**Kick-off: 384-well microplate**

Screening laboratories need a disposable plate for weak light-emitting assays. They fill it by robot, seal, shake and spin it, read it from above, then discard it. We expect to sell 500,000 a year.

**Fit**
- ANSI/SLAS 1 to 4: footprint 127.76 x 85.48 mm ±0.25; height 14.35 mm ±0.25; short flange with interruptions, 2.41 mm ±0.38 high, ledge at least 1.27 mm; wells at 4.5 mm pitch, A1 centred 12.13 and 8.99 mm from the edges; at least 1 mm clear under the wells.
- Nests measure 128.3 to 128.6 x 86.1 to 86.4 mm.
- Lids are 0.4 to 1.2 mm larger overall than the plate's top and reach 6.5 mm down.
- Plates stack on their own kind with at most 1.2 mm of play a side, and on any top of 122.5 to 124.5 x 80.5 to 82.3 mm, without touching the wells below.
- Adhesive film must close every well separately.

**Use**
- 100 microlitres per well, with at least 2 mm from liquid to rim for shaking.
- As little light as possible may reach neighbouring wells.
- Loads: 15 N from a gripper, 40 N from a hand pressing film on, and a 1,500 g spin, filled, on a flat carrier.
- Freezer at -20 °C, incubator at 50 °C. Water, buffers, dilute bleach and a quick ethanol wipe.
- Staff must see which end and corner hold A1.
- At most 75 g empty; customers pay for disposal by weight.

**Cost and making**
- Factory cost at most €0.80, including the tooling share.
- The maker moulds plastic laboratory ware. One press is free, on three shifts. Its tools open in one straight line, and it has no assembly staff.

# The design

**What 4.5 mm leaves for a well**

The standards fix the outside and the grid, so I start with the 4.5 mm between well centres. Separate cups would need two walls and a gap. With 0.8 mm for each wall and 0.8 mm for the steel between them, the mouth shrinks to 2.1 mm. Even untapered and 11.5 mm deep, that holds 51 microlitres. The wells must share their walls.

I make the shared wall 0.85 mm at the top, which leaves a 3.65 mm mouth. The height of 14.35 mm, less a 1.2 mm floor and the clearance below, gives 11.5 mm of depth. A round well of that mouth, depth and taper holds about 107 microlitres, so 100 would stand only 0.7 mm below the rim. A square one holds 135, and 100 stands about 2.7 mm down. Square wins, although liquid climbs sharp corners. I round the upright corners and the floor edge to 0.4 mm to limit that.

The taper is 1 degree a side, so the well is 3.25 mm wide at the floor and the wall thickens to 1.25 mm. Two degrees would release more easily, but would cost about 15 microlitres and thicken the wall's foot to 1.65 mm.

**One white piece**

The plate is read from above, so the floor need not be clear. A clear base joined to a white grid would add 384 joints that could leak, and there is nobody to assemble it. I choose one moulding with blind wells.

Polypropylene resists more solvents, but shrinks about 1.5%, or 1.9 mm over the length. A change of one eighth in that shrinkage uses up almost all of the 0.25 mm footprint tolerance. Polystyrene shrinks about 0.5%, or 0.64 mm, and stands the listed liquids. Cyclic olefin is also stable, but at roughly €10/kg its resin alone would take about €0.60 of the €0.80. I settle on medical polystyrene with white pigment, which reflects light up to the reader and keeps most of it out of the next well.

**Carrying a block that hangs clear**

The wells form a block whose floor is 1.65 mm above the bench. Every load on it must travel out to the skirt and flange. Filling the space between block and skirt would be simple, but adds about 18 g, taking the plate to 82 g, and makes thick sections that sink. I core it as a channel, open downward, with deck and skirt 1.2 mm thick.

Twenty-six ribs bridge the channel in line with well walls: eleven at 9 mm pitch on each long side and two at each end. They taper from 0.9 mm at the deck to 0.7 mm at the lower edge, thinner than the skirt so that they mark it less. Their roots are rounded to 0.5 mm.

The skirt measures 123.5 x 81.2 mm at the deck and flares 1 degree a side. Over a lid's 6.5 mm it grows 0.23 mm overall, inside the smallest lid's 0.4 mm. At 2 degrees it would grow 0.45 mm and jam. The flange's two interruptions, midway along the long sides, are 22 mm long and 6.1 mm high, 1.75 mm below a seated lid's rim. They are cored from below.

**Landing on the plate underneath**

Inside the flange is a recess of 125.36 x 83.08 mm with a 0.5 mm lead-in. It drops over the lower plate's deck and stops on a flat step 1.21 mm up. The upper floor then hangs 0.44 mm above the lower mouths. A plain taper fit would centre better, but could wedge.

Play on its own kind is about 0.9 mm a side. Pushed fully over, the step loses the deck's edge on one side. The ribs' lower edges are level with the step and still bear on the border, so the plate stays level.

**Showing A1**

Two 7 mm chamfers on the skirt mark the column 1 end. They stop on the flange, so the footprint stays whole. An arrowhead, sunk 0.2 mm into the deck, points at A1. It lies 2.7 mm from the well's mouth, which leaves a flat land for the film.

**Getting it off 384 pins**

At an assumed 30 s cycle, one cavity needs about 4,200 hours for 500,000 plates. That suits one press on three shifts and justifies a hardened steel mould. The fixed half forms the underside. The moving half carries the pins, which slide through a stripper plate that forms deck and skirt. It pushes on the whole top, so the sealing face gets no ejector marks. The well mouths stay sharp because pin and stripper meet there. All drafts follow the straight pull, and the parting line is at the flange's foot.

I gate in the middle of the underside. The farthest corner is then 77 mm away in plan, against 135 mm from a gate at one end, and no stub spoils the footprint or the seal. The stub is drilled off below the surface, leaving a dimple 2.5 mm across and 0.75 mm deep. Under a well that would leave 0.45 mm of floor, so I put it under a crossing of walls.

Nothing is bought but resin, pigment and bags, and nothing is assembled. The order is blend, mould, strip, take out by robot, drill the stub, cool flat, check size and leaks, then stack and bag.

**Against the memo**

*Standards and fit.* Footprint, height, flange height and well positions are at the standards' nominal sizes. The ledge is 1.9 mm wide along the sides, about 1.3 mm of it flat between its edge and root radii, and 1.8 mm wide at the tightest corners. The clearance is 1.65 mm. All are met as drawn; moulded spread is to be tested. The plate enters the smallest nest with 0.54 mm to spare in length and 0.62 mm in width, or 0.29 and 0.37 mm at the top of the footprint's tolerance. Lids fit, with 0.17 mm left overall at worst.

*Stacking.* Met on its own kind, at 0.9 mm of play. The largest listed top leaves about 0.4 mm a side. On the smallest, play reaches 1.4 mm, and a plate pushed fully over bears on only about half a millimetre of the long-side ribs, less that top's edge radius. This needs a test.

*Liquid, light and film.* The volume is met, and so is the 2 mm of headroom for level liquid, at 2.7 mm before any meniscus. Whether buffers climb the walls by more than the spare 0.7 mm is to be tested. Light crossing between wells is to be tested. Deck and wall tops share one plane, so film can close each well; flatness after cooling is to be tested, since bowing is the usual fault.

*Hand and gripper.* The deck's widest span is 5.8 mm, at the ends. For 40 N on a 10 mm strip fixed at both sides, 40 x 5.8 / 8 = 29 N·mm, over 2.4 mm³, gives 12 MPa. Across the arrowhead, where 1.0 mm is left, it is 17 MPa. A 15 N grip at mid-height on an end skirt, between ribs, gives 15 x 10.7 / 4 = 40 N·mm, or 17 MPa. Polystyrene yields at about 40, so both are met by this working.

*Spin.* Plate and liquid weigh 0.102 kg, so 1,500 g presses with 1.5 kN. The foot spreads and pulls on the ribs' lower edges. I estimate 26 MPa there, and 35 on a slippery carrier; this is to be tested. At 2,000 g the slippery case would pass 40, so such spins need a carrier that grips, and faster ones a pad under the floor. Heat sealing needs that pad too.

*Mass, climate and marking.* Mass is met at 64 g. Polystyrene stays rigid at 50 °C and stands the listed liquids; knocks at -20 °C are to be tested. It rules out autoclaving and strong solvents. A1 is marked by end and corner, but the whole flange lets a plain nest accept a reversed plate. That stays open: the buyer must be asked whether the robots need a keyed flange corner.

*Cost.* Not costed, so the €0.80 isn't shown: resin, press time, trimming, packing and the mould's share must be added up before release. One shot of polystyrene, no assembly and a single trimming cut serve it. The mould, with 384 slender pins to keep straight and vented, is the main risk. The ends of the raised flange sections are about 2.3 mm thick and may sink, away from the seal but on the footprint. If the first mouldings show it there, the sections must be shortened to about 20 mm, which leaves those ends about 1.3 mm thick.

design.py (build123d, millimetres) builds the pieces and their assembly, and ends with product, the parts list, where each made piece names the folder of its shop programs. Its other words: bodies: what moves as one, the first standing still; order: each copy with the way it comes from, and how far; carries: the load of its use; yearly: how many are made in a year; spec: the ratings, loads, sizes and flows of such a product.

FILE: design.py
"""384-well microplate: one moulding in white polystyrene, with square flat-bottom wells."""
from math import radians, tan

from build123d import *


# Flange
LENGTH, WIDTH, CORNER_R = 127.76, 85.48, 3.18  # ANSI/SLAS 1 footprint
FLANGE_H = 2.41  # ANSI/SLAS 3, short flange with interruptions
RAISED_L, RAISED_H = 22, 6.1  # the interruption midway along each long side

# Deck and skirt
HEIGHT = 14.35  # ANSI/SLAS 2
DECK_L, DECK_W = 123.5, 81.2
CHAMFER = 7  # two, marking the end with wells A1 and P1
SKIRT_R, EDGE_R = 0.8, 0.3
DRAFT = 1
WALL = 1.2  # deck, skirt, flange and well floors

# Wells
COLUMNS, ROWS, PITCH = 24, 16, 4.5  # ANSI/SLAS 4: centred, so A1 lies 12.13 and 8.99 from the edges
MOUTH, WELL_R = 3.65, 0.4
WELL_DEPTH, WELL_TAPER = 11.5, 1  # 135 microlitres brim-full
MARK_R, MARK_DEPTH, MARK_DRAFT = 1.2, 0.2, 10  # ANSI/SLAS 4: a sunk arrowhead marks well A1

# Underside
RIB_PITCH, SIDE_RIBS = 2 * PITCH, 11  # on each long side, in line with the well walls
LEFT_RIBS, RIGHT_RIBS = 4 * PITCH, 8 * PITCH  # between the two ribs at each end
RIB_T, RIB_DRAFT = 0.9, 0.5  # 0.7 at the lower edge
ROOT_R, STEP_R = 0.5, 0.3
RAMP = 15  # degrees at which the ribs' edges rise from the step to the well block
LEAD_IN = 0.5  # round the mouth of the stacking recess
DIMPLE_D, DIMPLE_ANGLE = 2.5, 118  # the gate's scar, sunk under the middle crossing of the well walls

CEILING_Z = HEIGHT - WALL
STEP_Z = FLANGE_H - WALL  # the step and the ribs rest on the plate below
BLOCK_Z = CEILING_Z - WELL_DEPTH  # the well block hangs clear of it
BLOCK_L = (COLUMNS - 1) * PITCH + MOUTH + 2 * WALL
BLOCK_W = (ROWS - 1) * PITCH + MOUTH + 2 * WALL
A1_X, A1_Y = -(COLUMNS - 1) * PITCH / 2, (ROWS - 1) * PITCH / 2


def hanging(outline, top, depth, taper):
    """A body that hangs from its outline at height top, narrowing downward (widening if taper is negative)."""
    with BuildPart() as body:
        with BuildSketch(Plane.XY.offset(top)):
            add(outline)
        extrude(amount=-depth)
        draft(body.faces() - body.faces().filter_by(Plane.XY), Plane.XY.offset(top), -taper)
    return body.part


def deck_outline(inset=0):
    """The deck seen from above or, with an inset, the inside of the skirt."""
    with BuildSketch() as outline:
        Rectangle(DECK_L, DECK_W)
        chamfer(outline.vertices().group_by(Axis.X)[0], CHAMFER)
        if inset:
            offset(amount=-inset)
        fillet(outline.vertices(), SKIRT_R)
    return outline.sketch


def rib(length):
    """A thin bar along Y, of which only the web across the hollow remains."""
    with BuildSketch() as strip:
        Rectangle(RIB_T, length)
    return hanging(strip.sketch, CEILING_Z, CEILING_Z, RIB_DRAFT)


def underside():
    """The room under the plate: pockets round the well block and the stacking recess."""
    with BuildSketch() as block:
        RectangleRounded(BLOCK_L, BLOCK_W, WELL_R + WALL)

    # Coring of the raised sections, between the three middle ribs
    with BuildPart() as coring:
        with BuildSketch():
            Rectangle(2 * RIB_PITCH, WIDTH - 2 * WALL)
            Rectangle(2 * RIB_PITCH, BLOCK_W + 2 * WALL, mode=Mode.SUBTRACT)
        extrude(amount=RAISED_H - WALL, taper=DRAFT)
        with GridLocations(RIB_PITCH, 0, 3, 1):
            add(rib(WIDTH), mode=Mode.SUBTRACT)
        outer = coring.edges().filter_by(lambda edge: abs(edge.center().Y) > DECK_W / 2)
        fillet(outer - outer.group_by(Axis.Z)[0], STEP_R)

    # Stacking recess: it takes any SBS plate's top, up to 124.5 x 82.3
    with BuildPart() as recess:
        with BuildSketch():
            RectangleRounded(LENGTH - 2 * WALL, WIDTH - 2 * WALL, CORNER_R - WALL)
        extrude(amount=STEP_Z, taper=DRAFT)
        fillet(recess.edges().group_by(Axis.Z)[-1], STEP_R)

    with BuildPart() as room:
        # Inside of the skirt, less the well block and the ribs, with all roots rounded
        add(hanging(deck_outline(WALL), CEILING_Z, CEILING_Z, -DRAFT))
        add(hanging(block.sketch, CEILING_Z, CEILING_Z, WELL_TAPER), mode=Mode.SUBTRACT)
        with GridLocations(RIB_PITCH, 0, SIDE_RIBS, 1):
            add(rib(WIDTH), mode=Mode.SUBTRACT)
        for x, spacing in ((-BLOCK_L / 2, LEFT_RIBS), (BLOCK_L / 2, RIGHT_RIBS)):
            with Locations((x, 0)), GridLocations(0, spacing, 1, 2):
                add(rib(LENGTH - BLOCK_L), rotation=(0, 0, 90), mode=Mode.SUBTRACT)
        fillet(room.edges() - room.edges().group_by(Axis.Z)[0], ROOT_R)
        add([coring.part, recess.part])

        # Clearance under the wells
        add(hanging(block.sketch, BLOCK_Z, BLOCK_Z - STEP_Z, RAMP - 90))
    return room.part


def raised_section():
    """A bar across the plate, whose ends stand out as the flange's two interruptions."""
    with BuildPart() as bar:
        with BuildSketch():
            Rectangle(RAISED_L, WIDTH)
        extrude(amount=RAISED_H, taper=DRAFT)
        fillet(bar.edges().group_by(Axis.Z)[-1], EDGE_R)
    return bar.part


def well():
    """The room in one well: four tapered panels and a flat floor, with every edge rounded but the mouth's."""
    with BuildSketch() as mouth:
        Rectangle(MOUTH, MOUTH)
    with BuildPart() as floor:
        add(hanging(mouth.sketch, HEIGHT, WELL_DEPTH, WELL_TAPER))
        fillet(floor.edges().group_by(Axis.Z)[0], WELL_R)
    with BuildPart() as room:
        add(hanging(mouth.sketch, HEIGHT, WELL_DEPTH, WELL_TAPER))
        fillet(room.edges().group_by(Axis.Z)[1], WELL_R)
        add(floor.part, mode=Mode.INTERSECT)  # the radii meet in mitres
    return room.part


def tray():
    """Deck, skirt, flange, ribs and the solid block that takes the wells."""
    with BuildSketch() as arrowhead:
        with Locations((A1_X - PITCH - MARK_R, A1_Y)):
            RegularPolygon(MARK_R, 3)

    with BuildPart() as plate:
        # Deck and skirt
        add(hanging(deck_outline(), HEIGHT, HEIGHT, -DRAFT))
        fillet(plate.edges().group_by(Axis.Z)[-1], EDGE_R)

        # Flange and its raised sections
        with BuildSketch():
            RectangleRounded(LENGTH, WIDTH, CORNER_R)
        extrude(amount=FLANGE_H, taper=DRAFT)
        fillet(plate.edges().filter_by_position(Axis.Z, FLANGE_H - 0.1, FLANGE_H + 0.1), EDGE_R)
        add(raised_section())

        # Hollow from below, with a lead-in inside the foot
        add(underside(), mode=Mode.SUBTRACT)
        chamfer(plate.faces().sort_by(Axis.Z)[0].inner_wires()[0].edges(), LEAD_IN)

        # Mark beside well A1
        add(hanging(arrowhead.sketch, HEIGHT, MARK_DEPTH, MARK_DRAFT), mode=Mode.SUBTRACT)
    return plate.part


def make_plate():
    with BuildPart() as plate:
        add(tray())

        # Gate dimple
        with Locations((0, 0, BLOCK_Z)):
            Cone(DIMPLE_D / 2, 0, DIMPLE_D / 2 / tan(radians(DIMPLE_ANGLE / 2)),
                 align=(Align.CENTER, Align.CENTER, Align.MIN), mode=Mode.SUBTRACT)

        # Wells
        with GridLocations(PITCH, PITCH, COLUMNS, ROWS):
            add(well(), mode=Mode.SUBTRACT)
    return plate.part


if __name__ == "__main__":
    assembly = Compound(children=[
        Location((0, 0, 0)) * make_plate(),  # Plate-1
    ])

# Where it is gripped and pipetted
SIDE_GRIP = [0, -DECK_W / 2, (RAISED_H + HEIGHT) / 2]
END_GRIP = [DECK_L / 2, 0, (RAISED_H + HEIGHT) / 2]
CORNER_WELL = [A1_X, A1_Y, HEIGHT]
WEIGHT, FULL_WEIGHT = 0.63, 1.04  # newtons, empty and with 110 microlitres in each well
RCF = 2000

product = {
    "name": "384-well microplate",
    "yearly": 500000,
    "pieces": {"Plate": {"folder": "plate", "material": "PS medical", "finish": "white plastic"}},
    "bodies": {"plate": ["Plate-1"]},
    "order": [{"put": ["Plate-1"]}],
    "carries": [{"on": ["Plate-1"], "newtons": 50}],  # a paddle pressing film onto the deck
    "spec": {
        "size": [LENGTH, WIDTH, HEIGHT],
        "grams": 64,
        "mates": [["Plate-1", "SBS plate"], ["Plate-1", "SBS top"], ["Plate-1", "wells 384"]],
        "wetted": ["Plate-1"],
        "meets": ["water", "ethanol", "bleach"],  # only 70% ethanol and dilute bleach, briefly
        "range_c": [-20, 60],
        "rcf": RCF,
        "loads": [{"on": "Plate-1", "newtons": 20, "way": [0, 1, 0], "at": SIDE_GRIP},  # a gripper across the plate
                  {"on": "Plate-1", "newtons": 20, "way": [-1, 0, 0], "at": END_GRIP},  # and along it, between two ribs
                  {"on": "Plate-1", "newtons": RCF * FULL_WEIGHT, "way": [0, 0, -1]}],  # a centrifuge
        "acts": [
            {"act": "lift", "mate": "bench", "grip": "Plate-1", "at": SIDE_GRIP, "from": 0, "to": 20,
             "curve": [[0, 0], [0.2, WEIGHT], [20, WEIGHT]], "source": "worked"},
            {"act": "lift off the stack", "mate": "SBS plate", "grip": "Plate-1", "at": SIDE_GRIP, "from": 0, "to": STEP_Z,
             "curve": [[0, 0], [0.2, WEIGHT], [STEP_Z, WEIGHT]], "source": "worked"},
            {"act": "plate grip", "mate": "gripper", "grip": "Plate-1", "at": SIDE_GRIP, "from": 0, "to": 0.2,
             "by": ["the gripper's soft pads on the ribbed skirt"], "curve": [[0, 0], [0.2, 15]], "source": "usual"},
            {"act": "plate in nest", "mate": "SBS nest", "grip": "Plate-1", "at": SIDE_GRIP, "from": 0, "to": 5,
             "by": ["the nest's corner spring on the flange"],
             "curve": [[0, -WEIGHT], [2, -WEIGHT], [3, 4], [4.8, 2], [5, 8]], "source": "usual"},
            {"act": "tip into well", "mate": "tip 10", "hold": "Plate-1", "at": CORNER_WELL, "from": 0, "to": WELL_DEPTH,
             "by": ["the tip touching the floor"], "curve": [[0, 0], [WELL_DEPTH - 0.2, 0], [WELL_DEPTH, 1]], "source": "estimated"},
            {"act": "plate lid", "mate": "SBS lid", "hold": "Plate-1", "at": [0, 0, HEIGHT], "from": 0, "to": 6.5,
             "by": ["the lid's weight"], "curve": [[0, 0], [0.2, 0.2], [6.5, 0.2]], "source": "worked"},
            {"act": "press film on", "mate": "sealing film", "hold": "Plate-1", "at": [0, 0, HEIGHT], "from": 0, "to": 0.3,
             "by": ["adhesive", "the paddle's give"], "curve": [[0, 0], [0.3, 30]], "source": "estimated"},
            {"act": "seal peel", "mate": "sealing film", "hold": "Plate-1", "at": [DECK_L / 2, -DECK_W / 2, HEIGHT],
             "from": 0, "to": DECK_L, "by": ["adhesive"],
             "curve": [[0, 0], [5, 12], [15, 7], [DECK_L - 5, 7], [DECK_L, 0]], "source": "usual"},
        ],
    },
}
